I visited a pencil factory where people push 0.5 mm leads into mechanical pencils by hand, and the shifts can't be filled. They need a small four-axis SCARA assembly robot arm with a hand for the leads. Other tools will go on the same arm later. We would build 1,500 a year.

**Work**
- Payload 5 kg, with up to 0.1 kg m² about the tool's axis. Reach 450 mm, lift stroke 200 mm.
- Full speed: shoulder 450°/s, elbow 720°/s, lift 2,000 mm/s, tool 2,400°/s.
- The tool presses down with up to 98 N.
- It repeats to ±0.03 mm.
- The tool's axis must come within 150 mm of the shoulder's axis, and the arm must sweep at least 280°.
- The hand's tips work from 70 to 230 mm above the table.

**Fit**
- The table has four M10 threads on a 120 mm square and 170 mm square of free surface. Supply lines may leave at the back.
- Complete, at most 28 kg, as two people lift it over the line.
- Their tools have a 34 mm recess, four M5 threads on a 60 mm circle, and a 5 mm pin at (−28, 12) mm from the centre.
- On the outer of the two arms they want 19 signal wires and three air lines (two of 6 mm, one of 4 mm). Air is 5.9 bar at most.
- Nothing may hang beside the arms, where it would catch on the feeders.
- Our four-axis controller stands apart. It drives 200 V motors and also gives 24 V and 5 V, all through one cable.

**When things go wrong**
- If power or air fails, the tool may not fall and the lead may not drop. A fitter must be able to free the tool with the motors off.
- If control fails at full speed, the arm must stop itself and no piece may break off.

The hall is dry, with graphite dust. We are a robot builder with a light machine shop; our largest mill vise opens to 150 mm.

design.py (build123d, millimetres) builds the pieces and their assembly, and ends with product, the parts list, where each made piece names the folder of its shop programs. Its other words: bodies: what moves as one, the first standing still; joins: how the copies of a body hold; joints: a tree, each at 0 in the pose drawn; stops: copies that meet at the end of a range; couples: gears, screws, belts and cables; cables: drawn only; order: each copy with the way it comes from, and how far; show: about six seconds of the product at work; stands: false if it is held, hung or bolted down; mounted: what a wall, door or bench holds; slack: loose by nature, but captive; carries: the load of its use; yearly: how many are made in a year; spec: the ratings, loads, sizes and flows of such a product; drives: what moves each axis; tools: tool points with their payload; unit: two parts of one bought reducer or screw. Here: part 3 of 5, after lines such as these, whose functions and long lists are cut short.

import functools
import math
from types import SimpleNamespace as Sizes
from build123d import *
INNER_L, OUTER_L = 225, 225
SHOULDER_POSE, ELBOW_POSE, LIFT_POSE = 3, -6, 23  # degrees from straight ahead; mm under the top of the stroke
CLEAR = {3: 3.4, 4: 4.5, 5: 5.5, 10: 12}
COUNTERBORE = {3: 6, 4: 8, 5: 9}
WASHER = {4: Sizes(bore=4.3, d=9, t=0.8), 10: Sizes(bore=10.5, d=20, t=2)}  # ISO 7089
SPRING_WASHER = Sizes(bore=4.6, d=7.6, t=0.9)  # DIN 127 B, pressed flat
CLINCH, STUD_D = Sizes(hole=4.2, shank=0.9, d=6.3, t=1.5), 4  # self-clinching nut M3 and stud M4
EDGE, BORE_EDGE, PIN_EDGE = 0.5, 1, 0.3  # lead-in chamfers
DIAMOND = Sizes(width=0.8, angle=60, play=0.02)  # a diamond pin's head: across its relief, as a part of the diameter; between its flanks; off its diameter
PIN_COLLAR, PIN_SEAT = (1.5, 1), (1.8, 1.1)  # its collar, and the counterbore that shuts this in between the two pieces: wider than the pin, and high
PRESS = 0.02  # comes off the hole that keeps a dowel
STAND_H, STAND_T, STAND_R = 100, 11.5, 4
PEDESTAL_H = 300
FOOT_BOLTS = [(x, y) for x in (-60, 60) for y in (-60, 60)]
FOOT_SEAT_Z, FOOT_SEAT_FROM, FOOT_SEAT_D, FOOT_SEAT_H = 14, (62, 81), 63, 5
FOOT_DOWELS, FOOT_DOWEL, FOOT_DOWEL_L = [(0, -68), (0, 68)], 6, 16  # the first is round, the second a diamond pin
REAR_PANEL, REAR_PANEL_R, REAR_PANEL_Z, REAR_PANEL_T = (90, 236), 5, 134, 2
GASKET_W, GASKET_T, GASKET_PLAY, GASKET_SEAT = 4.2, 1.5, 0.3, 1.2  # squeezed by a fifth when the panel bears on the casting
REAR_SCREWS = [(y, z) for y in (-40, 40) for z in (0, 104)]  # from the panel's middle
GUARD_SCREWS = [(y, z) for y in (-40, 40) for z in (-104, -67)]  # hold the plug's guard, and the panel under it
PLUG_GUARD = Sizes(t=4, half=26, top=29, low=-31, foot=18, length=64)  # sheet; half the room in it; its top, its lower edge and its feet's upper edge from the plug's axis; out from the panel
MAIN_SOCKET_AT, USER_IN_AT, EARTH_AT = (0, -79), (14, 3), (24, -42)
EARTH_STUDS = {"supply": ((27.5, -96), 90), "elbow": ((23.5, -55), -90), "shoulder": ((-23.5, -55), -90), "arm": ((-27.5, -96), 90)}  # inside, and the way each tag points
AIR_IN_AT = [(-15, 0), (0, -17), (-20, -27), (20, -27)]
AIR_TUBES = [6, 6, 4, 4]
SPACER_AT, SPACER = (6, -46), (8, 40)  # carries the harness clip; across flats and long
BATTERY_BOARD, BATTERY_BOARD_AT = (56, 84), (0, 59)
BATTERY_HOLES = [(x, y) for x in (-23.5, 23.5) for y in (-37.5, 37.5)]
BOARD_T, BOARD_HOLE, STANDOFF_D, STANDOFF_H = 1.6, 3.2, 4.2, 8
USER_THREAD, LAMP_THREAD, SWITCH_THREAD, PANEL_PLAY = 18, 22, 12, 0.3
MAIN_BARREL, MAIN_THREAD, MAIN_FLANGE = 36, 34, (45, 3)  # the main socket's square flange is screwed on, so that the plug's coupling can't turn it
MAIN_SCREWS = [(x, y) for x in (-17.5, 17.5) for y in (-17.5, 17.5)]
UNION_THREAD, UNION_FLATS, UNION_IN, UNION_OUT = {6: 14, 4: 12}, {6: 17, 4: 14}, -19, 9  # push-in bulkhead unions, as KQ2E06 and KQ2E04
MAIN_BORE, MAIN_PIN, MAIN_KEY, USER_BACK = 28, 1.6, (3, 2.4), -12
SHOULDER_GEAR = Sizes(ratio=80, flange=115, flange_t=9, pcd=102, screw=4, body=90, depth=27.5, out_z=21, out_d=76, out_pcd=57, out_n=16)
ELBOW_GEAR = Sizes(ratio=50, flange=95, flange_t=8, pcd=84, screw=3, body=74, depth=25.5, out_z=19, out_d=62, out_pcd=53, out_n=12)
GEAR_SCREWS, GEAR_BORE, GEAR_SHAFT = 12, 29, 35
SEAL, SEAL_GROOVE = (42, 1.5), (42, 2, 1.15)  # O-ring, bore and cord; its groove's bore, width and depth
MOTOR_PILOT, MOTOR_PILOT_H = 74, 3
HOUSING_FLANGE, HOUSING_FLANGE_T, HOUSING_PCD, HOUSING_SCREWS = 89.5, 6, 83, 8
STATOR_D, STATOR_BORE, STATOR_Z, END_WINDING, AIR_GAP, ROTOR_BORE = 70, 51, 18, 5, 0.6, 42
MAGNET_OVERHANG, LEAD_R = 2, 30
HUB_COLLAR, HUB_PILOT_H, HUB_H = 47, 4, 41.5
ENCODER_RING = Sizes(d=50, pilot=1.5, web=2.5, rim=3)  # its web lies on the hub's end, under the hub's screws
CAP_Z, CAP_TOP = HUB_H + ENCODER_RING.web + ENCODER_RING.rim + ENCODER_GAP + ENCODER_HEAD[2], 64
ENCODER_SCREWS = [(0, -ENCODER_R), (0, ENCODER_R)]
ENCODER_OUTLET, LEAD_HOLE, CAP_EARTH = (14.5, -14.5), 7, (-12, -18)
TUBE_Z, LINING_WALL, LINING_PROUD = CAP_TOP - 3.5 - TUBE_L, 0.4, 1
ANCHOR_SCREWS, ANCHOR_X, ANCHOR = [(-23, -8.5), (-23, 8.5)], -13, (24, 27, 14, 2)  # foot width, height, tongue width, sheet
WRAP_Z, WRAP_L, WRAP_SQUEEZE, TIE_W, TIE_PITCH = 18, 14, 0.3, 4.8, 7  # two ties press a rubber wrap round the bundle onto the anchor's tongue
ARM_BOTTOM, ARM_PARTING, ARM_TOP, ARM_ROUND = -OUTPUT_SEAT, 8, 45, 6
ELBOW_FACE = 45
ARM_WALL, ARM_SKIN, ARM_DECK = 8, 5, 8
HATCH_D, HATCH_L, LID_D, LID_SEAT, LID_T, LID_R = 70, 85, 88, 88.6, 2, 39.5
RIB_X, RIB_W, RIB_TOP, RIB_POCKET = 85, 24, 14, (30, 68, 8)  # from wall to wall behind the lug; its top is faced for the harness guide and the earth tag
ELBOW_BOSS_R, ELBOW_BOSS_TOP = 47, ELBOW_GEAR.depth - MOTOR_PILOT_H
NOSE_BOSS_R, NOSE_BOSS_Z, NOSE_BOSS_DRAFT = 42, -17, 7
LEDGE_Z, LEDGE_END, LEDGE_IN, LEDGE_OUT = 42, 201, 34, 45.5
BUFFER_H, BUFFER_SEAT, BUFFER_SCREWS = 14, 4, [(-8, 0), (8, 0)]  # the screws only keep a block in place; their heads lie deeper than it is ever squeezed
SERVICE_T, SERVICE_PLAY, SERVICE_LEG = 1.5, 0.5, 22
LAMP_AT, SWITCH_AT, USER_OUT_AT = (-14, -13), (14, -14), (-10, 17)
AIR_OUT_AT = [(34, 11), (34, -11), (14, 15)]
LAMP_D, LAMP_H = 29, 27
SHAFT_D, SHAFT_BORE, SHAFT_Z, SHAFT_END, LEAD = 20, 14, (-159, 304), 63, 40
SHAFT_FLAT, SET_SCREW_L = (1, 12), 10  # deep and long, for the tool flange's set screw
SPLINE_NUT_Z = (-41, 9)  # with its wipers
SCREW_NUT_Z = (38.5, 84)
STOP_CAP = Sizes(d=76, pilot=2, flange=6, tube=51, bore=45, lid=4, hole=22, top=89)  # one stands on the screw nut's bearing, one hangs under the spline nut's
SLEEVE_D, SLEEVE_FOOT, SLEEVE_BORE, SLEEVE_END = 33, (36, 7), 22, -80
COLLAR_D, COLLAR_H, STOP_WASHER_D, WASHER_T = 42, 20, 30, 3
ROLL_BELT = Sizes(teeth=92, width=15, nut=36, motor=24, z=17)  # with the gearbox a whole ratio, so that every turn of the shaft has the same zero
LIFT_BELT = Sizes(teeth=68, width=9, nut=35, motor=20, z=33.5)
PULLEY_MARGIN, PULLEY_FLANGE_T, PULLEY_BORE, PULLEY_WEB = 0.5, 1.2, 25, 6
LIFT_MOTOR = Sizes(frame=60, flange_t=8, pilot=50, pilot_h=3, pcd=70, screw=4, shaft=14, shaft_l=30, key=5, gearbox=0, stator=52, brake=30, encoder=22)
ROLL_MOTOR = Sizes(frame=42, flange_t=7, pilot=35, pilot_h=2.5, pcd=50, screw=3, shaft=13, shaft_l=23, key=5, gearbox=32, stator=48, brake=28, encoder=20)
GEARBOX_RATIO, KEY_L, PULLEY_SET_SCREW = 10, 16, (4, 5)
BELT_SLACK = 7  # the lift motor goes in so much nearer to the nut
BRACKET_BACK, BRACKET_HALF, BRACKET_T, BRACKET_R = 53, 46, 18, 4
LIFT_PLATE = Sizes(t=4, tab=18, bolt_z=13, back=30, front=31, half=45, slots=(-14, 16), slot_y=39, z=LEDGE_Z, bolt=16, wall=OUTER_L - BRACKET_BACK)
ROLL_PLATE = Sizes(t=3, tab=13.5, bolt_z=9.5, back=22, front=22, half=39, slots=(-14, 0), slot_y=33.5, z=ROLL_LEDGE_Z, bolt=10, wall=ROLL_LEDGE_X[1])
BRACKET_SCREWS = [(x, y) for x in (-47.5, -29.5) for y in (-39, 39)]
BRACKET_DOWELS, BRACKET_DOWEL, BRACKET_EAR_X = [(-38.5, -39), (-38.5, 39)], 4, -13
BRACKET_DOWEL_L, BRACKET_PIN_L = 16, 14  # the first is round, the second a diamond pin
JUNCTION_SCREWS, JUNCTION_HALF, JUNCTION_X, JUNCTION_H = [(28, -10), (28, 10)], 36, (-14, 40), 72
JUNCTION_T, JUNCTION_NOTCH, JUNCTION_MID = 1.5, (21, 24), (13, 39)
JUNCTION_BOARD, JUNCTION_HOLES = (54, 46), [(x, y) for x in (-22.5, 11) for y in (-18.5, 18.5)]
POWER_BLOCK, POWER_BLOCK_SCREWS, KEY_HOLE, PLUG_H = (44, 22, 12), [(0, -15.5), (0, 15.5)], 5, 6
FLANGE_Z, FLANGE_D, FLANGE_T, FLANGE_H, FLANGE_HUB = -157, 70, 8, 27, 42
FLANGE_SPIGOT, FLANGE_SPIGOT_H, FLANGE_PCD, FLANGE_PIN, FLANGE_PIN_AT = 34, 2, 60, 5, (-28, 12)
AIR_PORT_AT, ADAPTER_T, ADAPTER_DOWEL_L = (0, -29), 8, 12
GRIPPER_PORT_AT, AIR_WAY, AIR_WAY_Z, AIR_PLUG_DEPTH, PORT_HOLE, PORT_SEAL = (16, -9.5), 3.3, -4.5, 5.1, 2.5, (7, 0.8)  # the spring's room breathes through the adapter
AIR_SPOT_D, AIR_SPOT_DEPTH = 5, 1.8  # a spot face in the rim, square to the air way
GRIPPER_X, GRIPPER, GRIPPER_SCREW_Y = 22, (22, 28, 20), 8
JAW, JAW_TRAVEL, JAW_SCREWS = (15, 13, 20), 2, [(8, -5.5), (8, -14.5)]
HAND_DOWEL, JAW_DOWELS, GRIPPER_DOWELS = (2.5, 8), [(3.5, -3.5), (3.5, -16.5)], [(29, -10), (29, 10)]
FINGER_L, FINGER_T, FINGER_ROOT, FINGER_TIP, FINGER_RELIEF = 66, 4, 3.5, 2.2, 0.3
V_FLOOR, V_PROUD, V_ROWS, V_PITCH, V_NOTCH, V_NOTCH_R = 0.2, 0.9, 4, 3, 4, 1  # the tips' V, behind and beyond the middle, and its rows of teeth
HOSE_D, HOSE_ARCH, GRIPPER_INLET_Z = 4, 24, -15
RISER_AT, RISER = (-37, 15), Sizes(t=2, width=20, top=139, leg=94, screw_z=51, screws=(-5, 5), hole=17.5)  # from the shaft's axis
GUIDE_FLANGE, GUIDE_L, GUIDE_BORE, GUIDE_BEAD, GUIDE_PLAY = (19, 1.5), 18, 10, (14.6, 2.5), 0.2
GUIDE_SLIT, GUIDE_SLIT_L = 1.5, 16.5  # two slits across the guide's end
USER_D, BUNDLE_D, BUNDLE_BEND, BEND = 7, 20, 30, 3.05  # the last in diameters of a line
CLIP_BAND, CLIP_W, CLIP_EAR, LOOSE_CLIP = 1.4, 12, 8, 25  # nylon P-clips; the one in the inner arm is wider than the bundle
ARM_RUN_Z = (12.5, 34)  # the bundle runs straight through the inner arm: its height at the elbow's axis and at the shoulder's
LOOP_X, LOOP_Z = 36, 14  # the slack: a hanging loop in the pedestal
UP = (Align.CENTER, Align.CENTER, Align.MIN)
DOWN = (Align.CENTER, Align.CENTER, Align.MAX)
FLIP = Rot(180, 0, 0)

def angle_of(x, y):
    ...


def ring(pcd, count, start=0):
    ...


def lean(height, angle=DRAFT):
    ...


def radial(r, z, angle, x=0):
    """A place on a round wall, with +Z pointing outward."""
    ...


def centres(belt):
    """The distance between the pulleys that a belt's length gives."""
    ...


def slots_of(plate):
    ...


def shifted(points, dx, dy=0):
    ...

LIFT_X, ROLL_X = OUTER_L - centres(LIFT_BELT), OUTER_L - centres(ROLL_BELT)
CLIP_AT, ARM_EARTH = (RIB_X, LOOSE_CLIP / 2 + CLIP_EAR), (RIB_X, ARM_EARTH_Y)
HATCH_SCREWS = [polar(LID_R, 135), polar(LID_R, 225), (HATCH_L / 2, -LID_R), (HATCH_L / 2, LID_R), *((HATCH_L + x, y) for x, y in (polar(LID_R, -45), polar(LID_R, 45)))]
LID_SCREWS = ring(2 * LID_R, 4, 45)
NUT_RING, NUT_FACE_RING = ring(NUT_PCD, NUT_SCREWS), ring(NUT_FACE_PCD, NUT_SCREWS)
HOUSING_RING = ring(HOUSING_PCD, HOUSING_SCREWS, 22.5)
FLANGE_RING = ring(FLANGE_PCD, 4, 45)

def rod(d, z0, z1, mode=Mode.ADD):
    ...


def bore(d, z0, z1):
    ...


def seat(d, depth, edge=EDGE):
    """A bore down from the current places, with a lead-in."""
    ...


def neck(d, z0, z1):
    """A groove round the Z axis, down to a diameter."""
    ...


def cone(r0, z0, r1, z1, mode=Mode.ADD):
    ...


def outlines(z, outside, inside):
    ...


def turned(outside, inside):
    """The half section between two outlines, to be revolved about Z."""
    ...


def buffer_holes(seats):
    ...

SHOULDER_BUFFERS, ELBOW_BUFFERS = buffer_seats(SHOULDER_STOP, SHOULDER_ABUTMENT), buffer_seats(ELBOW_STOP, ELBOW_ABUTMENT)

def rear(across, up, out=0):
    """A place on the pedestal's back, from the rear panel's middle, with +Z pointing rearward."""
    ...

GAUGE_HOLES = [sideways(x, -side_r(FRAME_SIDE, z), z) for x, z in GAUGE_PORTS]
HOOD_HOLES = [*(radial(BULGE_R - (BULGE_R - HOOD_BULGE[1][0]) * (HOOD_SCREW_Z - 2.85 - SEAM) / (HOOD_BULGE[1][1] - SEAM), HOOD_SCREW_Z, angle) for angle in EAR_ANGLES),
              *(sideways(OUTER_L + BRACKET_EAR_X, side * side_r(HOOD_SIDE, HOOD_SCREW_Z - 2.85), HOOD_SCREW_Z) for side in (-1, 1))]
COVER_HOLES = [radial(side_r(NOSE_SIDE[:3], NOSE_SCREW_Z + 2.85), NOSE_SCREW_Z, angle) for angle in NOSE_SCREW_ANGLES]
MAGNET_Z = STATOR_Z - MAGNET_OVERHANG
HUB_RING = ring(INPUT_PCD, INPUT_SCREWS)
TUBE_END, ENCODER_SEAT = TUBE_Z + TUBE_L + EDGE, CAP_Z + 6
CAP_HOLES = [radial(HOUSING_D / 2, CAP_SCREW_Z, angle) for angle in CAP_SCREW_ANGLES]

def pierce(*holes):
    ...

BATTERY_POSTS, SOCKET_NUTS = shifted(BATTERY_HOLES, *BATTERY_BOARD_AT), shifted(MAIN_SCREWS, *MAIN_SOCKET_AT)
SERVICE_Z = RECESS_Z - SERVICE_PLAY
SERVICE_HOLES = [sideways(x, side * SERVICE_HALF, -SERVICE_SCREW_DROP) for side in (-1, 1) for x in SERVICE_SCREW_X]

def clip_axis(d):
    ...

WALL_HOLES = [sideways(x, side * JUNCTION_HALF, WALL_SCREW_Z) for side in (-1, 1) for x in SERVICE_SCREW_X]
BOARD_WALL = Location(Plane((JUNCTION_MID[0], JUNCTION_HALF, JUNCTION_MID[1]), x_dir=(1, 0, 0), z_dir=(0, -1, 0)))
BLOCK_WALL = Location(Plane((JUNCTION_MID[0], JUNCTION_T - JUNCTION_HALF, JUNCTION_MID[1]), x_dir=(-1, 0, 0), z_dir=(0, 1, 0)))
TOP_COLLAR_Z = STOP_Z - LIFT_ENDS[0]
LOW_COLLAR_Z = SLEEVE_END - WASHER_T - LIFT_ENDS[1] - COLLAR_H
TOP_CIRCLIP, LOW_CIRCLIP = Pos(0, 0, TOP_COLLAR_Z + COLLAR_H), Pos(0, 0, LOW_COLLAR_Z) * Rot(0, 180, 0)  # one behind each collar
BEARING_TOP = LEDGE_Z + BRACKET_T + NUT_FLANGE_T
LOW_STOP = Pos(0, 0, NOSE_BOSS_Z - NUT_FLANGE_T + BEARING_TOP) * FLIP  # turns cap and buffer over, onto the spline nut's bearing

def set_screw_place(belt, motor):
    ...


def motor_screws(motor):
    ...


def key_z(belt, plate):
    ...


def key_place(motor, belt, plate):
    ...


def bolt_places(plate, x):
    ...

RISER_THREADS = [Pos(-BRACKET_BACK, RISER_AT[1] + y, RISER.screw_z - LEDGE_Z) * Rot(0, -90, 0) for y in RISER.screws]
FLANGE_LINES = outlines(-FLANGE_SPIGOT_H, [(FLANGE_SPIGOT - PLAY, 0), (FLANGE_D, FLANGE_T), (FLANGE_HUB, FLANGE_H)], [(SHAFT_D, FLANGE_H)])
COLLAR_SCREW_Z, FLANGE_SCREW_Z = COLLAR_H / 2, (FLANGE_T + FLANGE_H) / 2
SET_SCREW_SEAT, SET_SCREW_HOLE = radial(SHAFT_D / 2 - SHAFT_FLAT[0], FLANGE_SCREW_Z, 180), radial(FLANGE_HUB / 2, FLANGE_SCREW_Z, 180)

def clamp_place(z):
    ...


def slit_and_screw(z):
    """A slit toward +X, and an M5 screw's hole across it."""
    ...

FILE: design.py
def make_tool_flange():
    with BuildPart() as flange:
        revolve(turned(*FLANGE_LINES), Axis.Z)
        slit_and_screw(FLANGE_SCREW_Z)
        with Locations(clamp_place(FLANGE_SCREW_Z)):
            Box(FLANGE_HUB, COUNTERBORE[5], FLANGE_HUB, align=(Align.MIN, Align.CENTER, Align.MIN), mode=Mode.SUBTRACT)
        with Locations(*FLANGE_RING):
            bore(CLEAR[5], 0, FLANGE_T)
        with Locations(FLANGE_PIN_AT):
            bore(FLANGE_PIN, 0, FLANGE_T)
        with Locations(AIR_PORT_AT):
            bore(5, 0, FLANGE_T)
        with Locations(SET_SCREW_HOLE):
            bore(5, -FLANGE_HUB / 2, 0)
    return flange.part


GRIPPER_SCREWS = [(GRIPPER_X, side * GRIPPER_SCREW_Y) for side in (-1, 1)]
ADAPTER_RECESS, ADAPTER_SEAT = FLANGE_SPIGOT_H + 0.3, 4
ADAPTER_LINES = outlines(-ADAPTER_T, [(FLANGE_D, 0)], [(SHAFT_BORE, -ADAPTER_RECESS), (FLANGE_SPIGOT, 0)])
AIR_WAY_AXIS = Axis((*GRIPPER_PORT_AT, AIR_WAY_Z), Vector(AIR_PORT_AT) - Vector(GRIPPER_PORT_AT))
AIR_WAY_BACK = AIR_WAY_AXIS.direction.dot(Vector(GRIPPER_PORT_AT))
AIR_WAY_L = math.sqrt(FLANGE_D**2 / 4 - Vector(GRIPPER_PORT_AT).length ** 2 + AIR_WAY_BACK**2) - AIR_WAY_BACK - AIR_SPOT_DEPTH
AIR_WAY_MOUTH = Location(Plane(AIR_WAY_AXIS.position + AIR_WAY_L * AIR_WAY_AXIS.direction, z_dir=AIR_WAY_AXIS.direction))
ADAPTER_PORTS = [Pos(*AIR_PORT_AT, 0), Pos(*GRIPPER_PORT_AT, -ADAPTER_T) * FLIP]


def make_hand_adapter():
    """Origin on the face that bears on the flange."""
    with BuildPart() as adapter:
        revolve(turned(*ADAPTER_LINES), Axis.Z)
        with Locations(*FLANGE_RING):
            bore(5, -ADAPTER_T, 0)
        with Locations(FLANGE_PIN_AT):
            bore(FLANGE_PIN - PRESS, -ADAPTER_T, 0)
            bore(FLANGE_PIN + PIN_SEAT[0], -PIN_SEAT[1], 0)
        with Locations(*GRIPPER_SCREWS):
            bore(CLEAR[3], -ADAPTER_T, 0)
            bore(COUNTERBORE[3], -ADAPTER_SEAT, 0)
        with Locations(*GRIPPER_DOWELS):
            bore(HAND_DOWEL[0] - PRESS, -ADAPTER_T, 0)
        with Locations(AIR_WAY_MOUTH):
            bore(AIR_SPOT_D, 0, 2 * AIR_SPOT_DEPTH)
            bore(AIR_WAY, -AIR_WAY_L - 1, 0)
            cone(0, -AIR_WAY_L - 1 - lean(AIR_WAY / 2, 20), AIR_WAY / 2, -AIR_WAY_L - 1, Mode.SUBTRACT)
            bore(4, -AIR_PLUG_DEPTH, 0)
        with Locations(*ADAPTER_PORTS):
            bore(PORT_SEAL[0], -PORT_SEAL[1], 0)
            bore(PORT_HOLE, AIR_WAY_Z + 0.5, 0)
    return adapter.part


def make_port_seal():
    with BuildPart() as seal:
        Torus(PORT_SEAL[0] / 2 - 0.5, 0.5)
    return seal.part


JAW_FRONT, JAW_SLIDE = JAW[0] - GRIPPER[0] / 2, (10, 8, 4)
GRIPPER_INLET = radial(GRIPPER[0] / 2, GRIPPER_INLET_Z, 180) * Rot(0, 0, 180)


def make_gripper():
    """Origin in the middle of its mounting face."""
    with BuildPart() as case:
        Box(*GRIPPER, align=DOWN)
        chamfer(case.edges().filter_by(Axis.Z), 1)
        with Locations((0, 0, -GRIPPER[2])):  # guide of the jaws
            Box(JAW_SLIDE[0] + 0.1, 2 * (JAW_SLIDE[1] + JAW_TRAVEL + 0.2), JAW_SLIDE[2] + 0.05, align=UP, mode=Mode.SUBTRACT)
        with Locations(*shifted(GRIPPER_SCREWS, -GRIPPER_X)):
            bore(3, -8, 0)
        with Locations(*shifted(GRIPPER_DOWELS, -GRIPPER_X)):
            seat(HAND_DOWEL[0], HAND_DOWEL[1] / 2 + 1, PIN_EDGE)
        with Locations(*shifted([GRIPPER_PORT_AT], -GRIPPER_X)):
            bore(PORT_HOLE, -6, 0)
        with Locations(GRIPPER_INLET):
            bore(5, -5, 0)
    return case.part


def on_jaw(points, side, out=0):
    return [Pos(JAW_FRONT + out, side * y, z) * Rot(0, 90, 0) for y, z in points]


def make_jaw(side):
    """Origin under the gripper's middle."""
    with BuildPart() as jaw:
        with Locations((JAW_FRONT - JAW[0] / 2, side * (JAW[1] / 2 + 0.2), -0.05)):
            Box(*JAW, align=DOWN)
        with Locations((0, side * (JAW_SLIDE[1] / 2 + 0.2), -0.05)):
            Box(JAW_SLIDE[0], JAW_SLIDE[1], JAW_SLIDE[2] + 0.05, align=UP)
        with Locations(*on_jaw(JAW_SCREWS, side)):
            bore(3, -7, 0)
        with Locations(*on_jaw(JAW_DOWELS, side)):
            seat(HAND_DOWEL[0], HAND_DOWEL[1] / 2 + 1, PIN_EDGE)
    return jaw.part


V_END = V_ROWS * V_PITCH - FINGER_L
V_NOTCHES = [((k + 0.5) * V_PITCH - FINGER_L, (-1) ** k) for k in range(V_ROWS)]  # along the finger, and the flank that each takes away


def finger_outline(stock=0):
    """The blade stands back, so that only the tips meet."""
    edge = -V_PROUD - stock
    with BuildSketch() as outline:
        Polygon((FINGER_RELIEF, -0.5), (FINGER_RELIEF, V_END), (edge, V_END), (edge, -FINGER_L), (FINGER_TIP, -FINGER_L), (FINGER_ROOT, -JAW[2]), (JAW[1], -JAW[2]), (JAW[1], -0.5), align=None)
        fillet([v for v in outline.vertices() if v.X > FINGER_TIP + 1], 2)
    return outline.sketch


def make_finger():
    """The lead lies on x = 0. The tip's V is 2.2 wide; its flanks are notched in turn, so that two like fingers mesh and draw the lead to the middle."""
    with BuildPart() as finger:
        extrude(finger_outline(), FINGER_T / 2, both=True)
        with Locations(*JAW_SCREWS):
            bore(CLEAR[3], -FINGER_T, FINGER_T)
        with Locations(*JAW_DOWELS):
            bore(HAND_DOWEL[0] - PRESS, -FINGER_T, FINGER_T)
        with BuildSketch(Plane.XZ):
            with Locations((V_FLOOR - FINGER_T, 0)):
                RegularPolygon(FINGER_T, 4)
        extrude(amount=FINGER_L, mode=Mode.SUBTRACT)
        with BuildSketch(Plane.YZ.offset(V_PROUD)):
            with Locations(*[(y, side * FINGER_T / 2) for y, side in V_NOTCHES]):
                RectangleRounded(V_NOTCH, FINGER_T, V_NOTCH_R)
        extrude(amount=-FINGER_T, mode=Mode.SUBTRACT)
    return finger.part


GUIDE_LINES = outlines(-GUIDE_L, [(GUIDE_BEAD[0], 0), GUIDE_FLANGE], [(GUIDE_BORE, GUIDE_FLANGE[1])])
GUIDE_NECK = (SHAFT_BORE - GUIDE_PLAY, GUIDE_BEAD[1] - GUIDE_L, 0)


def make_hose_guide():
    """Keeps the hose off the edge of the shaft's bore. The bead on its four fingers snaps into a groove there, and lets it turn."""
    with BuildPart() as guide:
        revolve(turned(*GUIDE_LINES), Axis.Z)
        neck(*GUIDE_NECK)
        with BuildSketch(Plane.XY.offset(-GUIDE_L)):
            with PolarLocations(0, 2, angular_range=180):
                Rectangle(GUIDE_FLANGE[0], GUIDE_SLIT)
        extrude(amount=GUIDE_SLIT_L, mode=Mode.SUBTRACT)
    return guide.part


# ---- Fittings and sockets; origin on the panel's face ----
def contacts(field, rings):
    return [(0, 0), *[at for k in range(1, rings + 1) for at in ring(0.72 * field * k / rings, 6 * k)]]


def make_panel_part(steps, hollow=()):
    """Round steps (diameter, from, to), less hollows of the same form."""
    with BuildPart() as part:
        for step in steps:
            rod(*step)
        chamfer(part.edges().group_by(Axis.Z)[-1], steps[0][0] / 20)
        for step in hollow:
            bore(*step)
    return part.part


def make_main_socket():
    """The robot takes the power, so its half has the pins."""
    with BuildPart() as socket:
        add(make_panel_part([(MAIN_THREAD, 0, 16), (MAIN_BARREL, -16, 0)], [(MAIN_BORE, 5, 16)]))
        with BuildSketch():
            RectangleRounded(MAIN_FLANGE[0], MAIN_FLANGE[0], 4)
            pierce((CLEAR[3], MAIN_SCREWS))
        extrude(amount=MAIN_FLANGE[1])
        with Locations(*contacts(MAIN_BORE, 3)):
            rod(MAIN_PIN, 5, 12)
        with Locations((0, MAIN_BORE / 2, 5)):
            Box(*MAIN_KEY, 10, align=UP)
    return socket.part


def make_main_plug():
    """The live half: its contacts lie deep in holes that no finger enters."""
    with BuildPart() as plug:
        add(make_panel_part([(15, 48, 60), (30, 26, 48), (MAIN_THREAD + 8, 5, 26)], [(MAIN_THREAD, 5, 16)]))
        rod(MAIN_BORE - 0.2, 5.5, 16)
        with Locations(*contacts(MAIN_BORE, 3)):
            bore(MAIN_PIN + 0.1, 5.5, 13)
        with Locations((0, MAIN_BORE / 2, 5)):
            Box(MAIN_KEY[0] + 0.2, MAIN_KEY[1] + 0.2, 10.5, align=UP, mode=Mode.SUBTRACT)
    return plug.part


def make_user_socket():
    """Origin on the panel's back. It goes in from behind, and passes the joints' bores with its cable on."""
    with BuildPart() as socket:
        add(make_panel_part([(16, 7, 12), (USER_THREAD, 0, 7), (USER_THREAD + 3, -2, 0), (16, USER_BACK, -2)], [(13, 9, 12)]))
        with Locations(*contacts(13, 2)):
            bore(1.2, 6, 9)
    return socket.part


def make_lamp():
    return make_panel_part([(LAMP_D - 1, 0, 13), (LAMP_THREAD, -28, 0)])


def make_lamp_lens():
    return make_panel_part([(LAMP_D, 13, LAMP_H)])


def make_release_switch():
    return make_panel_part([(9, 1.5, 2.5), (SWITCH_THREAD + 2, 0, 1.5), (SWITCH_THREAD, -18, 0)])


def make_air_union(tube):
    with BuildPart() as union:
        rod(UNION_THREAD[tube], UNION_IN + 3, 0)
        with BuildSketch():
            RegularPolygon(UNION_FLATS[tube] / 2, 6, major_radius=False)
        extrude(amount=4)
        rod(tube + 5.5, UNION_IN, UNION_OUT)
        bore(tube, UNION_IN, UNION_OUT)
    return union.part


def make_panel_nut(d, flats):
    with BuildPart() as nut:
        with BuildSketch():
            RegularPolygon(flats / 2, 6 if d < 20 else 12, major_radius=False)
            Circle(d / 2, mode=Mode.SUBTRACT)
        extrude(amount=-3)
    return nut.part


ELBOW_AXIS, ELBOW_REACH = 12, 18.5


def make_air_elbow():
    with BuildPart() as elbow:
        rod(5, -4, 0)
        with BuildSketch():
            RegularPolygon(4, 6, major_radius=False)
        extrude(amount=4)
        rod(9, 4, ELBOW_AXIS + 5.25)
        with Locations(radial(0, ELBOW_AXIS, 0)):
            rod(10.4, 0, ELBOW_REACH - 2.2)
            rod(9, ELBOW_REACH - 2.2, ELBOW_REACH)
            bore(4, 0, ELBOW_REACH)
        bore(2.5, -4, ELBOW_AXIS)
    return elbow.part


TAG_T, TAG_L, TAG_AXIS = 0.8, 16, 2.2


def make_earth_tag():
    with BuildPart() as tag:
        rod(8, 0, TAG_T)
        Box(TAG_L - 6, 4, TAG_T, align=(Align.MIN, Align.CENTER, Align.MIN))
        with Locations(radial(0, TAG_AXIS, 0)):
            rod(4.2, TAG_L - 8, TAG_L)
        bore(4.3, 0, TAG_T)
    return tag.part


def make_spring_washer():
    with BuildPart() as washer:
        rod(SPRING_WASHER.d, 0, SPRING_WASHER.t)
        bore(SPRING_WASHER.bore, 0, SPRING_WASHER.t)
        with Locations(Rot(30, 0, 0)):  # the slanting split
            Box(SPRING_WASHER.d, 0.3, 4, align=(Align.MIN, Align.CENTER, Align.CENTER), mode=Mode.SUBTRACT)
    return washer.part

# ---- Standard parts ----
@functools.cache
def make_standard(name):
    """Screws have their origin under the head; nuts, washers, pins, studs and standoffs stand on z = 0."""
    norm, size = name.split()
    d, length = (*map(float, size.lstrip("M").split("x")), 0)[:2]
    with BuildPart() as part:
        if norm in ("ISO4762", "ISO7380", "ISO4017", "ISO4026"):
            rod(d, -length, 0)
            chamfer(part.edges().group_by(Axis.Z)[0], 0.12 * d)
        if norm == "ISO4762":
            rod({3: 5.5, 4: 7, 5: 8.5, 10: 16}[d], 0, d)
            chamfer(part.edges().group_by(Axis.Z)[-1], 0.09 * d)
        if norm == "ISO7380":
            high = 0.55 * d
            with BuildSketch(Plane.XZ):
                with BuildLine():
                    Polyline((0.38 * d, high), (0, high), (0, 0), (0.95 * d, 0), (0.95 * d, high - 0.47 * d))
                    RadiusArc((0.38 * d, high), (0.95 * d, high - 0.47 * d), d)
                make_face()
            revolve(axis=Axis.Z)
        if norm in ("ISO4762", "ISO7380", "ISO4026"):
            with BuildSketch(part.faces().sort_by(Axis.Z)[-1]):
                RegularPolygon({"ISO4762": 0.4, "ISO4026": 0.25}.get(norm, 0.31) * d, 6, major_radius=False)
            extrude(amount=-(0.55 if norm == "ISO4762" else 0.38) * d, mode=Mode.SUBTRACT)
        if norm in ("ISO4017", "ISO4032"):
            with BuildSketch():
                RegularPolygon({3: 5.5, 4: 7, 10: 16}[d] / 2, 6, major_radius=False)
            extrude(amount={3: 2, 4: 2.8, 10: 6.4}[d] if norm == "ISO4017" else 0.8 * d)
        if norm in ("ISO2338", "STANDOFF", "STUD"):
            rod(STANDOFF_D if norm == "STANDOFF" else d, 0, length)
        if norm == "ISO2338":
            chamfer(part.edges().filter_by(GeomType.CIRCLE), 0.1 * d)
        if norm == "STUD":
            chamfer(part.edges().group_by(Axis.Z)[-1], 0.12 * d)
        if norm == "CLINCH":
            rod(CLINCH.d, 0, CLINCH.t)
            rod(CLINCH.hole, -CLINCH.shank, 0)
        if norm == "ISO7089":
            rod(WASHER[d].d, 0, WASHER[d].t)
        if norm in ("ISO4032", "STANDOFF", "CLINCH", "ISO7089"):
            bore(WASHER[d].bore if norm == "ISO7089" else d, -1, 10)
    return part.part


def make_diamond_pin(d, length):
    """Origin under its collar. The head is relieved along X, so that the distance to its mate may be off by 0.04 either way."""
    relief = DIAMOND.width * d / 2
    tip = relief / lean(1, DIAMOND.angle / 2)
    with BuildPart() as pin:
        rod(d, PIN_COLLAR[1] - length / 2, 0)
        rod(d + PIN_COLLAR[0], 0, PIN_COLLAR[1])
        rod(d - DIAMOND.play, PIN_COLLAR[1], PIN_COLLAR[1] + length / 2)
        ends = pin.edges().group_by(Axis.Z)
        chamfer(ends[0] + ends[-1], EDGE)
        with BuildSketch(Plane.XY.offset(PIN_COLLAR[1])):
            Circle(d)
            Polygon((relief, 0), (0, tip), (-relief, 0), (0, -tip), align=None, mode=Mode.SUBTRACT)
        extrude(amount=length / 2, mode=Mode.SUBTRACT)
    return pin.part


# ---- Where links and panels stand ----
BASE = Location((0, 0, STAND_H), (0, 0, -90))
SHOULDER = BASE * Pos(0, 0, PEDESTAL_H)
INNER = SHOULDER * Pos(0, 0, SHOULDER_GEAR.out_z) * Rot(0, 0, SHOULDER_POSE)
ELBOW = INNER * Pos(INNER_L, 0, ELBOW_FACE + ELBOW_GEAR.out_z)
OUTER = ELBOW * Rot(0, 0, ELBOW_POSE)
QUILL = OUTER * Pos(OUTER_L, 0, 0)
HAND = QUILL * Pos(0, 0, FLANGE_Z)
GRIPPER_AT = HAND * Pos(GRIPPER_X, 0, -ADAPTER_T)
JAWS = GRIPPER_AT * Pos(0, 0, -GRIPPER[2])
SHOULDER_MOTOR = SHOULDER * Pos(0, 0, MOTOR_PILOT_H - SHOULDER_GEAR.depth) * FLIP
ELBOW_MOTOR = OUTER * Pos(0, 0, ELBOW_BOSS_TOP)
LIFT_MOTOR_AT = OUTER * Pos(LIFT_X, 0, LIFT_PLATE.z + LIFT_PLATE.t)
ROLL_MOTOR_AT = OUTER * Pos(ROLL_X, 0, ROLL_PLATE.z + ROLL_PLATE.t)
PANEL = BASE * rear(0, 0, REAR_PANEL_T)
BATTERY = PANEL * Pos(*BATTERY_BOARD_AT, -STANDOFF_H) * Rot(0, 180, 0)
SPACER_FOOT = PANEL * Pos(*SPACER_AT, -REAR_PANEL_T) * Rot(0, 180, 0)
PANEL_CLIP = SPACER_FOOT * Pos(0, 0, SPACER[1]) * Rot(0, 0, 90)
INNER_STUDS = {name: PANEL * Pos(*at, 0) * Rot(0, 180, 0) * Rot(0, 0, angle) for name, (at, angle) in EARTH_STUDS.items()}
OUTER_STUD = PANEL * Pos(*EARTH_AT, -REAR_PANEL_T)
CAP_TAG = Pos(*CAP_EARTH, CAP_TOP) * Rot(0, 0, 180)
ARM_TAG = INNER * Pos(*ARM_EARTH, RIB_TOP) * Rot(0, 0, 180)
SERVICE = OUTER * Pos(0, 0, SERVICE_Z)
RISER_TOP = QUILL * Pos(*RISER_AT, RISER.top)
JUNCTION = ELBOW_MOTOR * Pos(0, 0, CAP_TOP)
JUNCTION_BOARD_AT = JUNCTION * BOARD_WALL * Pos(0, 0, STANDOFF_H)
VENT_ELBOW, INLET_ELBOW = HAND * Pos(*AIR_PORT_AT, FLANGE_T) * Rot(0, 0, -25), GRIPPER_AT * GRIPPER_INLET
GUIDE = QUILL * Pos(0, 0, SHAFT_Z[1]) * Rot(0, 0, angle_of(*RISER_AT))
ABOVE, BELOW, BEHIND = [0, 0, 1], [0, 0, -1], [0, 1, 0]

# Socket cap screws are of class 12.9. Screws in metal are set with threadlocker, the air way's plug with sealant.
# The cover screws have a nylon patch instead, as threadlocker cracks the ABS of hood and nose cover.
# Every earth tag lies on bare metal, alone under a screw or nut of its own, and a spring washer locks it.
FASTENERS = {
    "Foot bolt": "ISO4762 M10x30", "Foot washer": "ISO7089 M10", "Foot dowel": f"ISO2338 {FOOT_DOWEL}x{FOOT_DOWEL_L}", "Buffer screw": "ISO7380 M3x10",
    "Shoulder flange screw": "ISO4762 M4x16", "Elbow flange screw": "ISO4762 M3x16", "Output screw": "ISO4762 M4x16",
    "Hub screw": "ISO4762 M3x40", "Housing screw": "ISO4762 M3x12", "Encoder screw": "ISO4762 M3x10",
    "Cap screw": "ISO7380 M3x8", "Anchor screw": "ISO4762 M3x10", "Clip screw": "ISO4762 M5x10", "Spacer screw": "ISO7380 M5x10", "Lid screw": "ISO7380 M3x8",
    "Stop cap screw": "ISO4762 M4x20", "Pulley screw": "ISO4762 M3x12", "Pulley set screw": "ISO4026 M{}x{}".format(*PULLEY_SET_SCREW),
    "Lift motor screw": "ISO4762 M4x12", "Roll motor screw": "ISO4762 M3x10", "Plate screw": "ISO4762 M4x12", "Plate washer": "ISO7089 M4",
    "Lift tension bolt": "ISO4017 M4x16", "Roll tension bolt": "ISO4017 M3x10", "Gauge port plug": "ISO4026 M5x5",
    "Bracket screw": "ISO4762 M4x25", "Bracket dowel": f"ISO2338 {BRACKET_DOWEL}x{BRACKET_DOWEL_L}", "Riser screw": "ISO4762 M4x10", "Cover screw": "ISO7380 M3x8",
    "Junction screw": "ISO4762 M3x10", "Board standoff": "STANDOFF M3x8", "Board screw": "ISO7380 M3x8", "Block screw": "ISO7380 M3x6",
    "Rear panel screw": "ISO7380 M4x8", "Guard screw": "ISO7380 M4x12", "Earth stud": "STUD M4x10", "Earth nut": "ISO4032 M4", "Bonding screw": "ISO7380 M4x8",
    "Service panel screw": "ISO7380 M3x6", "Service panel nut": "CLINCH M3", "Main socket screw": "ISO7380 M3x8", "Main socket nut": "CLINCH M3",
    "Clamp screw": "ISO4762 M5x16", "Flange set screw": f"ISO4026 M5x{SET_SCREW_L}", "Adapter screw": "ISO4762 M5x14",
    "Air way plug": "ISO4026 M4x4", "Gripper screw": "ISO4762 M3x10", "Finger screw": "ISO4762 M3x10", "Hand dowel": "ISO2338 {}x{}".format(*HAND_DOWEL),
}

# ---- Assembly: each call of fit() notes where copies stand and with which body they move ----
PLACES, BODIES, JOINS = {}, {"base": []}, []


def xyz(vector):
    return [round(v, 4) for v in vector]


def point(frame, *at):
    return (frame * Pos(*at)).position


def heading(frame):
    return xyz(frame.z_axis.direction)


def spread(frame, points, z, turn=Location()):
    return [frame * Pos(x, y, z) * turn for x, y in points]


def fit(piece, body, *places):
    first = len(PLACES.setdefault(piece, [])) + 1
    names = [f"{piece}-{first + k}" for k in range(len(places))]
    PLACES[piece] += places
    BODIES.setdefault(body, []).extend(names)
    return names


def joined(names, other, how):
    JOINS.extend([name, other, how] for name in names)
    return names


def last(piece):
    return f"{piece}-{len(PLACES[piece])}"


def put(names, side=None, travel=120):
    return [{"put": names, "from": side, "travel": travel} if side else {"put": names}]


def laid(names, how):
    return [{"put": names, "in_place": how}]


def group(name, steps, side, travel=120):
    return [{"group": name, "steps": steps}, *put(["@" + name], side, travel)]


def fasten(piece, body, places, travel=120):
    """One step for the screws, nuts or washers that come from each side."""
    sides = {}
    for name, place in zip(fit(piece, body, *places), places):
        sides.setdefault(tuple(heading(place)), []).append(name)
    return [step for side, names in sides.items() for step in put(names, list(side), travel)]


def earth_steps(body, at, holder="Bonding screw"):
    """One tag and its spring washer under a screw or nut."""
    return [step for piece, z in (("Earth tag", 0), ("Earth washer", TAG_T), (holder, TAG_T + SPRING_WASHER.t)) for step in fasten(piece, body, [at * Pos(0, 0, z)], 60)]


def clip_steps(piece, body, at):
    return [*fasten(piece, body, [at], 60), *fasten("Clip screw", body, [at * Pos(0, 0, 2 * CLIP_BAND)], 60)]


def stand_steps():
    """The top plate is faced, tapped and reamed after welding. The floor plate takes the table's four M10 hexagon bolts, with room over them for a spanner."""
    return [
        *put(fit("Floor plate", "base", BASE * Pos(0, 0, -STAND_H))),
        *put(joined(fit("Stand column", "base", BASE * Pos(0, 0, STAND_T - STAND_H)), "Floor plate-1", "weld"), ABOVE),
        *put(joined(fit("Stand plate", "base", BASE * Pos(0, 0, -STAND_T)), "Stand column-1", "weld"), ABOVE),
        *put(joined(fit("Foot dowel", "base", BASE * Pos(*FOOT_DOWELS[0], -FOOT_DOWEL_L / 2)), "Stand plate-1", "press"), ABOVE),
        *put(joined(fit("Foot diamond pin", "base", BASE * Pos(*FOOT_DOWELS[1], -PIN_SEAT[1]) * Rot(0, 0, 90)), "Stand plate-1", "press"), ABOVE),  # its relief toward the round dowel
        *put(fit("Pedestal", "base", BASE), ABOVE),
        *fasten("Foot washer", "base", spread(BASE, FOOT_BOLTS, FOOT_SEAT_Z), 320),
        *fasten("Foot bolt", "base", spread(BASE, FOOT_BOLTS, FOOT_SEAT_Z + WASHER[10].t), 320),
    ]


def reducer(joint, body, gear_at, link, output_at):
    return fit(f"{joint} reducer housing", body, gear_at) + fit(f"{joint} reducer output", link, output_at) + fit(f"{joint} wave generator", f"{joint.lower()} rotor", gear_at)


def joint_motor_steps(joint, body, at, holder):
    """The stator's long lead is drawn through the grommet as the cap slides on. Then its contacts click into their socket or plug, outside the cap."""
    side, rotor = heading(at), f"{joint.lower()} rotor"
    return [
        *group(f"{joint} rotor on its hub", [
            *put(fit("Rotor hub", rotor, at)),
            *put(joined(fit(f"{joint} rotor", rotor, at * Pos(0, 0, MAGNET_Z)), last("Rotor hub"), "glue"), side),
        ], side),
        *put(fit("Encoder ring", rotor, at * Pos(0, 0, HUB_H)), side),
        *fasten("Hub screw", rotor, spread(at, HUB_RING, HUB_H + ENCODER_RING.web)),
        *group(f"{joint} stator in its housing", [
            *put(fit("Motor housing", body, at)),
            *put(joined(fit(f"{joint} stator", body, at * Pos(0, 0, STATOR_Z)), last("Motor housing"), "glue") + fit(f"{joint} windings", body, at * Pos(0, 0, STATOR_Z)), side),
        ], side),
        *fasten("Housing screw", body, spread(at, HOUSING_RING, HOUSING_FLANGE_T)),
        *group(f"{joint} motor cap", [
            *put(fit("Motor cap", body, at)),
            *put(joined(fit("Cable tube", body, at * Pos(0, 0, TUBE_Z)), last("Motor cap"), "glue"), heading(at * FLIP)),
            *put(joined(fit("Tube lining", body, at), last("Cable tube"), "glue"), side),
            *put(joined(fit("Lead grommet", body, at * Pos(-LEAD_R, 0, 0)), last("Motor cap"), "press"), side),
            *put(fit("Encoder head", body, at * Pos(0, 0, CAP_Z)), heading(at * FLIP)),
            *fasten("Encoder screw", body, spread(at, ENCODER_SCREWS, ENCODER_SEAT)),
            *earth_steps(body, at * CAP_TAG),
        ], side, 160),
        *fasten("Cap screw", body, [at * hole for hole in CAP_HOLES], 40),
        *put(fit(holder, body, at * Pos(0, 0, CAP_TOP)), side),
        *fasten("Anchor screw", body, spread(at, ANCHOR_SCREWS, CAP_TOP + ANCHOR[3])),
    ]


def buffer_steps(piece, body, frame, seats):
    return [*fasten(piece, body, [frame * flank for flank in seats], 60), *fasten("Buffer screw", body, [frame * hole * Pos(0, 0, BUFFER_SEAT) for hole in buffer_holes(seats)], 60)]


def shoulder_steps():
    return [
        *group("Shoulder drive", [
            *put(reducer("Shoulder", "base", SHOULDER, "inner arm", SHOULDER * Rot(0, 0, SHOULDER_POSE))),
            *joint_motor_steps("Shoulder", "base", SHOULDER_MOTOR, "Motor socket"),
        ], ABOVE, 160),
        *fasten("Shoulder flange screw", "base", spread(SHOULDER, ring(SHOULDER_GEAR.pcd, GEAR_SCREWS), SHOULDER_GEAR.flange_t)),
        *buffer_steps("Shoulder buffer", "base", BASE, SHOULDER_BUFFERS),
    ]


def inner_arm_steps():
    body = "inner arm"
    return [
        *group("Inner arm", [
            *put(fit("Inner arm", body, INNER)),
            *put(joined(fit("Cable liner", body, INNER), "Inner arm-1", "press"), BELOW),
            *put(joined(fit("Cable liner", body, INNER * Pos(INNER_L, 0, ELBOW_FACE) * FLIP), "Inner arm-1", "press"), ABOVE),
            *put(fit("Output seal", body, INNER * Pos(0, 0, SEAL_GROOVE[2] / 2)), BELOW),
            *put(fit("Output seal", body, INNER * Pos(INNER_L, 0, ELBOW_FACE - SEAL_GROOVE[2] / 2)), ABOVE),
            *buffer_steps("Buffer", body, INNER, ELBOW_BUFFERS),
        ], ABOVE),
        *fasten("Output screw", body, spread(INNER, ring(SHOULDER_GEAR.out_pcd, SHOULDER_GEAR.out_n), ARM_DECK)),
        *clip_steps("Guide clip", body, INNER * Pos(*CLIP_AT, RIB_TOP)),
        *earth_steps(body, ARM_TAG),
    ]


def motor_on_plate(axis, at, motor, plate, belt, parts, shaft_body):
    body, pulley = "outer arm", at * Pos(0, 0, key_z(belt, plate))
    pulley_copy = fit(f"{axis} motor pulley", shaft_body, pulley)
    if motor.gearbox:
        joined(pulley_copy, f"{axis} gearbox shaft-1", "glue")
    return [
        *put(fit(f"{axis} motor plate", body, at * Pos(0, 0, -plate.t))),
        *put([name for piece, moves_with in parts.items() for name in fit(piece, moves_with, at)], ABOVE),
        *fasten(f"{axis} motor screw", body, spread(at, motor_screws(motor), motor.flange_t), 160),
        *fasten(f"{axis} key", shaft_body, [at * key_place(motor, belt, plate)], 60),
        *put(pulley_copy, BELOW),
        *fasten("Pulley set screw", shaft_body, [pulley * set_screw_place(belt, motor)], 60),
    ]


def tension_bolts(at, plate, belt):
    return [at * Pos(0, 0, -plate.t) * place for place in bolt_places(plate, plate.wall - (OUTER_L - centres(belt)) - plate.bolt)]


def plate_screw_steps(at, plate):
    return [*fasten("Plate washer", "outer arm", spread(at, slots_of(plate), 0), 160), *fasten("Plate screw", "outer arm", spread(at, slots_of(plate), WASHER[4].t), 160)]


def stop_cap_steps(at, travel):
    """The cap's screws hold the nut's bearing too."""
    body = "outer arm"
    return [
        *fasten("Stop cap", body, [at], travel),
        *fasten("Stop cap screw", body, spread(at, NUT_RING, BEARING_TOP + STOP_CAP.flange), travel),
        *put(joined(fit("Lift buffer", body, at * Pos(0, 0, STOP_CAP.top)), last("Stop cap"), "glue"), heading(at), travel),
    ]


def roll_steps():
    """Cages keep the spline nut's balls in, so it may come off its shaft."""
    body, bearing, pulley = "outer arm", QUILL * Pos(0, 0, NOSE_BOSS_Z) * FLIP, QUILL * Pos(0, 0, SPLINE_NUT_Z[1])
    parts = {"Roll gearbox": body, "Roll motor": body, "Roll brake": body, "Roll encoder": body, "Roll motor rotor": "roll rotor", "Roll gearbox shaft": "roll pinion"}
    return [
        *put(fit("Nut bearing", body, bearing) + fit("Spline nut", "spline nut", QUILL), BELOW),
        *stop_cap_steps(QUILL * LOW_STOP, 120),
        *put(fit("Roll pulley", "spline nut", pulley), ABOVE),
        *fasten("Pulley screw", "spline nut", spread(pulley, NUT_FACE_RING, PULLEY_WEB)),
        *group("Roll motor on its plate", [
            *motor_on_plate("Roll", ROLL_MOTOR_AT, ROLL_MOTOR, ROLL_PLATE, ROLL_BELT, parts, "roll pinion"),
            *fasten("Roll tension bolt", body, tension_bolts(ROLL_MOTOR_AT, ROLL_PLATE, ROLL_BELT), 80),
            *laid(fit("Roll belt", body, QUILL * Pos(0, 0, ROLL_BELT.z)), "threaded"),
        ], ABOVE, 160),
        *plate_screw_steps(ROLL_MOTOR_AT, ROLL_PLATE),
    ]


def screw_steps():
    """The screw nut never leaves its shaft, and gets its belt on the bench. The shaft's chamfered end then slides into the spline nut, and nothing has to turn."""
    body, bracket, pulley = "outer arm", QUILL * Pos(0, 0, LEDGE_Z), QUILL * Pos(0, 0, SCREW_NUT_Z[0]) * FLIP
    return [
        *put(joined(fit("Bracket dowel", body, bracket * Pos(*BRACKET_DOWELS[0], -BRACKET_DOWEL_L / 2)), "Outer frame-1", "press"), ABOVE, 160),
        *put(joined(fit("Bracket diamond pin", body, bracket * Pos(*BRACKET_DOWELS[1], -PIN_SEAT[1]) * Rot(0, 0, 90)), "Outer frame-1", "press"), ABOVE, 160),  # its relief toward the round dowel
        *group("Shaft in its bracket", [
            *put(fit("Shaft", "quill", QUILL) + fit("Screw nut", "screw nut", QUILL) + fit("Nut bearing", body, bracket * Pos(0, 0, BRACKET_T))),
            *put(fit("Nut bracket", body, bracket), BELOW, 260),
            *stop_cap_steps(QUILL, 280),
            *put(joined(fit("Funnel seal", body, QUILL * Pos(0, 0, STOP_CAP.top)), last("Stop cap"), "glue"), ABOVE, 280),
            *put(fit("Lift pulley", "screw nut", pulley), BELOW, 240),
            *fasten("Pulley screw", "screw nut", spread(pulley, NUT_FACE_RING, PULLEY_WEB), 240),
            *laid(fit("Lift belt", body, QUILL * Pos(0, 0, LIFT_BELT.z)), "threaded"),
            *put(fit("Riser bracket", body, RISER_TOP * Rot(0, 180, 0)), heading(bracket * RISER_THREADS[0])),
            *fasten("Riser screw", body, [bracket * place * Pos(0, 0, RISER.t) for place in RISER_THREADS]),
            *panel_steps(f"Air union {HOSE_D} mm", body, RISER_TOP, RISER.t, [(0, 0)], travel=25),
        ], ABOVE, 400),
        *fasten("Bracket screw", body, spread(bracket, BRACKET_SCREWS, BRACKET_T), 280),
    ]


def lift_steps():
    """The motor's pulley goes down into the slack belt, in plain view, and is drawn back."""
    body, bolts = "outer arm", tension_bolts(LIFT_MOTOR_AT, LIFT_PLATE, LIFT_BELT)
    parts = {"Lift motor": body, "Lift brake": body, "Lift encoder": body, "Lift motor rotor": "lift rotor"}
    return [
        {"group": "Lift motor on its plate", "steps": motor_on_plate("Lift", LIFT_MOTOR_AT, LIFT_MOTOR, LIFT_PLATE, LIFT_BELT, parts, "lift rotor")},
        {"put": ["@Lift motor on its plate"], "path": [xyz(BELT_SLACK * OUTER.x_axis.direction), [0, 0, 300]]},
        *[{"put": fit("Lift tension bolt", body, at), "path": [xyz((LIFT_PLATE.bolt + 2) * at.z_axis.direction), xyz(side * 80 * OUTER.y_axis.direction)]} for side, at in zip((-1, 1), bolts)],
        *plate_screw_steps(LIFT_MOTOR_AT, LIFT_PLATE),
        *fasten("Gauge port plug", body, [OUTER * hole * Pos(0, 0, -EDGE) for hole in GAUGE_HOLES], 40),
    ]


def collar_steps(z, circlip):
    collar, side = QUILL * Pos(0, 0, z), heading(circlip)
    return [
        *put(joined(fit("Stop collar", "quill", collar), "Shaft-1", "clamp"), side),
        *put(joined(fit("Circlip", "quill", QUILL * circlip), "Shaft-1", "snap"), side),
        *fasten("Clamp screw", "quill", [collar * clamp_place(COLLAR_SCREW_Z)], 80),
    ]


def shaft_steps():
    """Each collar is pushed against its circlip before it is clamped."""
    body = "outer arm"
    return [
        *put(joined(fit("Stop sleeve", body, QUILL), "Lift buffer-1", "glue"), BELOW),
        *put(joined(fit("Stop washer", body, QUILL * Pos(0, 0, SLEEVE_END - WASHER_T)), "Stop sleeve-1", "glue"), BELOW),
        *put(fit("Nose cover", body, QUILL), BELOW, 180),
        *fasten("Cover screw", body, [QUILL * hole for hole in COVER_HOLES], 40),
        *collar_steps(LOW_COLLAR_Z, LOW_CIRCLIP),
        *collar_steps(TOP_COLLAR_Z, TOP_CIRCLIP),
    ]


def board_steps(board, body, at, holes, carrier):
    return [
        *put(joined(fit("Board standoff", body, *spread(at, holes, -STANDOFF_H)), carrier, "press"), heading(at * FLIP), 40),
        {"put": fit(board, body, at), "path": [xyz(10 * at.z_axis.direction), xyz(120 * at.y_axis.direction)]},
        *fasten("Board screw", body, spread(at, holes, BOARD_T), 15),
    ]


def junction_steps():
    body, block = "outer arm", JUNCTION * BLOCK_WALL
    return [
        *group("Junction", [
            *put(fit("Junction bracket", body, JUNCTION)),
            *board_steps("Junction board", body, JUNCTION_BOARD_AT, JUNCTION_HOLES, "Junction bracket-1"),
            *put(fit("Power block", body, block), ABOVE),
            *fasten("Block screw", body, spread(block, POWER_BLOCK_SCREWS, -JUNCTION_T, FLIP), 40),
        ], ABOVE),
        *fasten("Junction screw", body, spread(JUNCTION, JUNCTION_SCREWS, JUNCTION_T)),
    ]


def outer_arm_steps():
    body = "outer arm"
    return [
        *group("Outer arm", [
            *put(fit("Outer frame", body, OUTER)),
            *put(reducer("Elbow", body, OUTER * FLIP, "inner arm", ELBOW * FLIP), BELOW),
            *fasten("Elbow flange screw", body, spread(OUTER * FLIP, ring(ELBOW_GEAR.pcd, GEAR_SCREWS), ELBOW_GEAR.flange_t)),
            *joint_motor_steps("Elbow", body, ELBOW_MOTOR, "Harness anchor"), *junction_steps(), *roll_steps(), *screw_steps(), *lift_steps(), *shaft_steps(),
        ], ABOVE, 240),
        *fasten("Output screw", "inner arm", spread(INNER, shifted(ring(ELBOW_GEAR.out_pcd, ELBOW_GEAR.out_n), INNER_L), ELBOW_FACE - ARM_DECK, FLIP)),
    ]


def panel_steps(piece, body, panel, thickness, points, also=None, travel=60):
    """Fittings go in from the front, and their nuts on from behind."""
    places = spread(panel, points, 0)
    return [*put(fit(piece, body, *places) + (fit(also, body, *places) if also else []), heading(panel), 60), *put(fit(f"{piece} nut", body, *spread(panel, points, -thickness)), heading(panel * FLIP), travel)]


def union_steps(body, panel, thickness, places):
    return [step for d in UNION_THREAD for step in panel_steps(f"Air union {d} mm", body, panel, thickness, [at for tube, at in zip(AIR_TUBES, places) if tube == d])]


def user_socket_steps(body, panel, thickness, at):
    return [*put(fit("User socket", body, panel * Pos(*at, -thickness)), heading(panel * FLIP), 60), *put(fit("User socket nut", body, panel * Pos(*at, 0) * FLIP), heading(panel), 60)]


def service_panel_steps():
    """The harness is made and tested on the bench, with its plugs and user sockets on, and drawn in now. The panel is connected in the open, before the bundle is wrapped and tied."""
    body, nuts = "outer arm", [SERVICE * hole * Pos(0, 0, -SERVICE_T) * FLIP for hole in SERVICE_HOLES]
    steps = [
        *group("Service panel", [
            *put(fit("Service panel", body, SERVICE)),
            *fasten("Service panel nut", body, nuts, 20),
            *panel_steps("Lamp", body, SERVICE, SERVICE_T, [LAMP_AT], "Lamp lens"),
            *panel_steps("Release switch", body, SERVICE, SERVICE_T, [SWITCH_AT]),
            *union_steps(body, SERVICE, SERVICE_T, AIR_OUT_AT),
            *user_socket_steps(body, SERVICE, SERVICE_T, USER_OUT_AT),
            *put(joined(fit("Service panel seal", body, SERVICE), "Service panel-1", "glue"), ABOVE),
        ], ABOVE, 180),
        *fasten("Service panel screw", body, [JUNCTION * hole for hole in WALL_HOLES], 60),
        *laid(fit("Harness wrap", body, JUNCTION * Pos(0, 0, WRAP_Z)), "wound"),
        *[step for side in (-1, 1) for step in laid(joined(fit("Cable tie", body, JUNCTION * Pos(0, 0, WRAP_Z + side * TIE_PITCH / 2)), "Harness anchor-1", "tie"), "tied")],
    ]
    joined(["Cable tie-1", "Cable tie-2"], "Harness wrap-1", "tie")
    joined([f"Service panel nut-{k + 1}" for k in range(len(nuts))], "Service panel-1", "press")
    return steps


def stud_steps(at):
    return [*put(joined(fit("Earth stud", "base", at), "Rear panel-1", "press"), heading(at * FLIP), 60), *earth_steps("base", at * Pos(0, 0, REAR_PANEL_T), "Earth nut")]


def rear_panel_steps():
    """The panel is connected behind the pedestal, on the slack of the harness, and then goes home."""
    body = "base"
    return [
        {"put": joined(fit("Motor plug", body, SHOULDER_MOTOR * Pos(0, 0, CAP_TOP)), "Motor socket-1", "snap"), "path": [[0, 0, -15], [0, 160, 0]]},
        *put(fit("Panel gasket", body, BASE * rear(0, 0, -GASKET_SEAT)), BEHIND),
        *group("Rear panel", [
            *put(fit("Rear panel", body, BASE * rear(0, 0))),
            *put(joined(fit("Main socket nut", body, *spread(PANEL, SOCKET_NUTS, -REAR_PANEL_T, FLIP)), "Rear panel-1", "press"), heading(PANEL * FLIP), 20),
            *[step for at in (OUTER_STUD, *INNER_STUDS.values()) for step in stud_steps(at)],
            *board_steps("Battery board", body, BATTERY, BATTERY_HOLES, "Rear panel-1"),
            *fasten("Main socket", body, spread(PANEL, [MAIN_SOCKET_AT], 0), 60),
            *fasten("Main socket screw", body, spread(PANEL, SOCKET_NUTS, MAIN_FLANGE[1]), 60),
            *union_steps(body, PANEL, REAR_PANEL_T, AIR_IN_AT),
            *user_socket_steps(body, PANEL, REAR_PANEL_T, USER_IN_AT),
            *fasten("Clip spacer", body, [SPACER_FOOT], 60),
            *fasten("Spacer screw", body, spread(PANEL, [SPACER_AT], 0), 60),
            *clip_steps("Harness clip", body, PANEL_CLIP),
        ], BEHIND),
        *fasten("Rear panel screw", body, spread(PANEL, REAR_SCREWS, 0)),
        *fasten("Main plug", body, spread(PANEL, [MAIN_SOCKET_AT], 0)),
        *put(fit("Plug guard", body, PANEL * Pos(*MAIN_SOCKET_AT, 0)), BEHIND),
        *fasten("Guard screw", body, spread(PANEL, GUARD_SCREWS, PLUG_GUARD.t)),
    ]


def cover_steps():
    """No line is fast to the hood: with the hose out of its union, it lifts off over panel and shaft."""
    return [
        *put(fit("Elbow lid", "inner arm", INNER * Pos(INNER_L, 0, ARM_BOTTOM)), BELOW),
        *fasten("Lid screw", "inner arm", spread(INNER, shifted(LID_SCREWS, INNER_L), ARM_BOTTOM, FLIP)),
        *put(fit("Shoulder lid", "inner arm", INNER * Pos(0, 0, ARM_TOP - LID_T)), ABOVE, 240),
        *fasten("Lid screw", "inner arm", spread(INNER, HATCH_SCREWS, ARM_TOP), 240),
        *put(fit("Hood", "outer arm", OUTER), ABOVE, 280),
        *fasten("Cover screw", "outer arm", [OUTER * hole for hole in HOOD_HOLES], 40),
        *put(joined(fit("Riser seal", "outer arm", RISER_TOP), "Hood-1", "press"), ABOVE),
        *put(joined(fit("Hose guide", "hose guide", GUIDE), "Shaft-1", "snap"), ABOVE),
    ]


def finger_steps():
    """The tips mesh, so both fingers go on together; two dowels set each on its jaw."""
    front, jaws, pair = xyz(JAWS.x_axis.direction), {1: "left jaw", -1: "right jaw"}, []
    for side, jaw in jaws.items():
        at = JAWS * Location(Plane((JAW_FRONT + FINGER_T / 2, 0, 0), x_dir=(0, side, 0), z_dir=(side, 0, 0)))
        pair += put(fit("Finger", jaw, at), xyz(at.x_axis.direction) if pair else None, 60)
        pair += put(joined(fit("Hand dowel", jaw, *[JAWS * place for place in on_jaw(JAW_DOWELS, side, -HAND_DOWEL[1] / 2)]), last("Finger"), "press"), front, 60)
    return [*group("Fingers", pair, front, 60), *[step for side, jaw in jaws.items() for step in fasten("Finger screw", jaw, [JAWS * place for place in on_jaw(JAW_SCREWS, side, FINGER_T)], 60)]]

def hand_steps():
    body = "quill"
    return [
        *put(joined(fit("Tool flange", body, HAND), "Shaft-1", "clamp"), BELOW, 60),
        *fasten("Flange set screw", body, [HAND * SET_SCREW_SEAT * Pos(0, 0, SET_SCREW_L)], 40),
        *fasten("Clamp screw", body, [HAND * clamp_place(FLANGE_SCREW_Z)], 80),
        *group("Hand", [
            *put(fit("Hand adapter", body, HAND)),
            *put(joined(fit("Adapter dowel", body, HAND * Pos(*FLANGE_PIN_AT, -PIN_SEAT[1]) * Rot(0, 0, angle_of(*FLANGE_PIN_AT))), "Hand adapter-1", "press"), ABOVE),  # its relief toward the spigot
            *put(joined(fit("Hand dowel", body, *spread(HAND, GRIPPER_DOWELS, -ADAPTER_T - HAND_DOWEL[1] / 2)), "Hand adapter-1", "press"), BELOW),
            *fasten("Air way plug", body, [HAND * AIR_WAY_MOUTH], 40),
            *fasten("Port seal", body, [HAND * port * Pos(0, 0, -PORT_SEAL[1] / 2) for port in ADAPTER_PORTS], 40),
            *group("Gripper with its elbow", [
                *put(fit("Gripper", body, GRIPPER_AT) + fit("Left jaw", "left jaw", JAWS) + fit("Right jaw", "right jaw", JAWS)),
                *fasten("Air elbow", body, [INLET_ELBOW], 20),
            ], BELOW),
            *fasten("Gripper screw", body, spread(HAND, GRIPPER_SCREWS, -ADAPTER_SEAT)),
            *finger_steps(),
        ], BELOW, 60),
        *[{"put": fit("Adapter screw", body, HAND * Pos(x, y, FLANGE_T)), "path": [[0, 0, 20], xyz(3 * (point(HAND, x, y, 0) - HAND.position))]} for x, y in FLANGE_RING],
        *fasten("Air elbow", body, [VENT_ELBOW], 20),
    ]


ORDER = stand_steps() + shoulder_steps() + inner_arm_steps() + outer_arm_steps() + service_panel_steps() + rear_panel_steps() + cover_steps() + hand_steps()


# ---- Harness ----
LEAD_WIRE, SIGNAL_WIRE, EARTH_WIRE, AIR_TUBE = "black rubber", "grey plastic", "#9bb52d plastic", "blue plastic"


def on(body, frame, *corners):
    """Corners (x, y, z) of a cable's way; a fourth number is the radius of the bend there."""
    return [(body, point(frame, *corner[:3]), *corner[3:]) for corner in corners]


def rounded(radius, *stretches):
    """A way through corners, as the ends of its straights: (body, point, direction)."""
    corners = [corner for stretch in stretches for corner in stretch]
    aims = [(b[1] - a[1]).normalized() for a, b in zip(corners, corners[1:])]
    way = [(*corners[0][:2], aims[0])]
    for (body, at, *own), before, after in zip(corners[1:], aims, aims[1:]):
        tangent = lean(own[0] if own else radius, before.get_angle(after) / 2)
        way += [(body, at + aim * (side * tangent), aim) for side, aim in ((-1, before), (1, after))[: 1 + (tangent > 0.3)]]
    return way + [(*corners[-1][:2], aims[-1])]


def backward(way):
    return [(body, at, -aim) for body, at, aim in way[::-1]]


def run_on(way, d, straight, *stretches):
    """A way, carried on for a straight length and then through more corners."""
    body, at, aim = way[-1]
    return way + rounded(BEND * d, [(body, at), (body, at + aim * straight)], *stretches)[1:]


def drawn(d, finish, way):
    return {"d": d, "finish": finish, "through": [[body, xyz(at), xyz(aim)] for body, at, aim in way]}


def cable(d, finish, *stretches):
    return drawn(d, finish, rounded(BEND * d, *stretches))


def bundle_way():
    """From the wrap under the hood through the elbow, the guide clip, the shoulder and the loop to the clip on the rear panel."""
    clip = point(BASE.inverse() * PANEL_CLIP, CLIP_W / 2, *clip_axis(BUNDLE_D))
    return rounded(BUNDLE_BEND,
                   on("outer arm", JUNCTION, (0, 0, WRAP_Z + WRAP_L / 2)),
                   on("inner arm", INNER, (INNER_L, 0, ARM_RUN_Z[0]), (0, 0, ARM_RUN_Z[1])),
                   on("base", BASE, (0, 0, 168, 100), (LOOP_X, 0, 98, 100), (LOOP_X, 0, LOOP_Z), (clip.X, clip.Y, LOOP_Z), tuple(clip)))
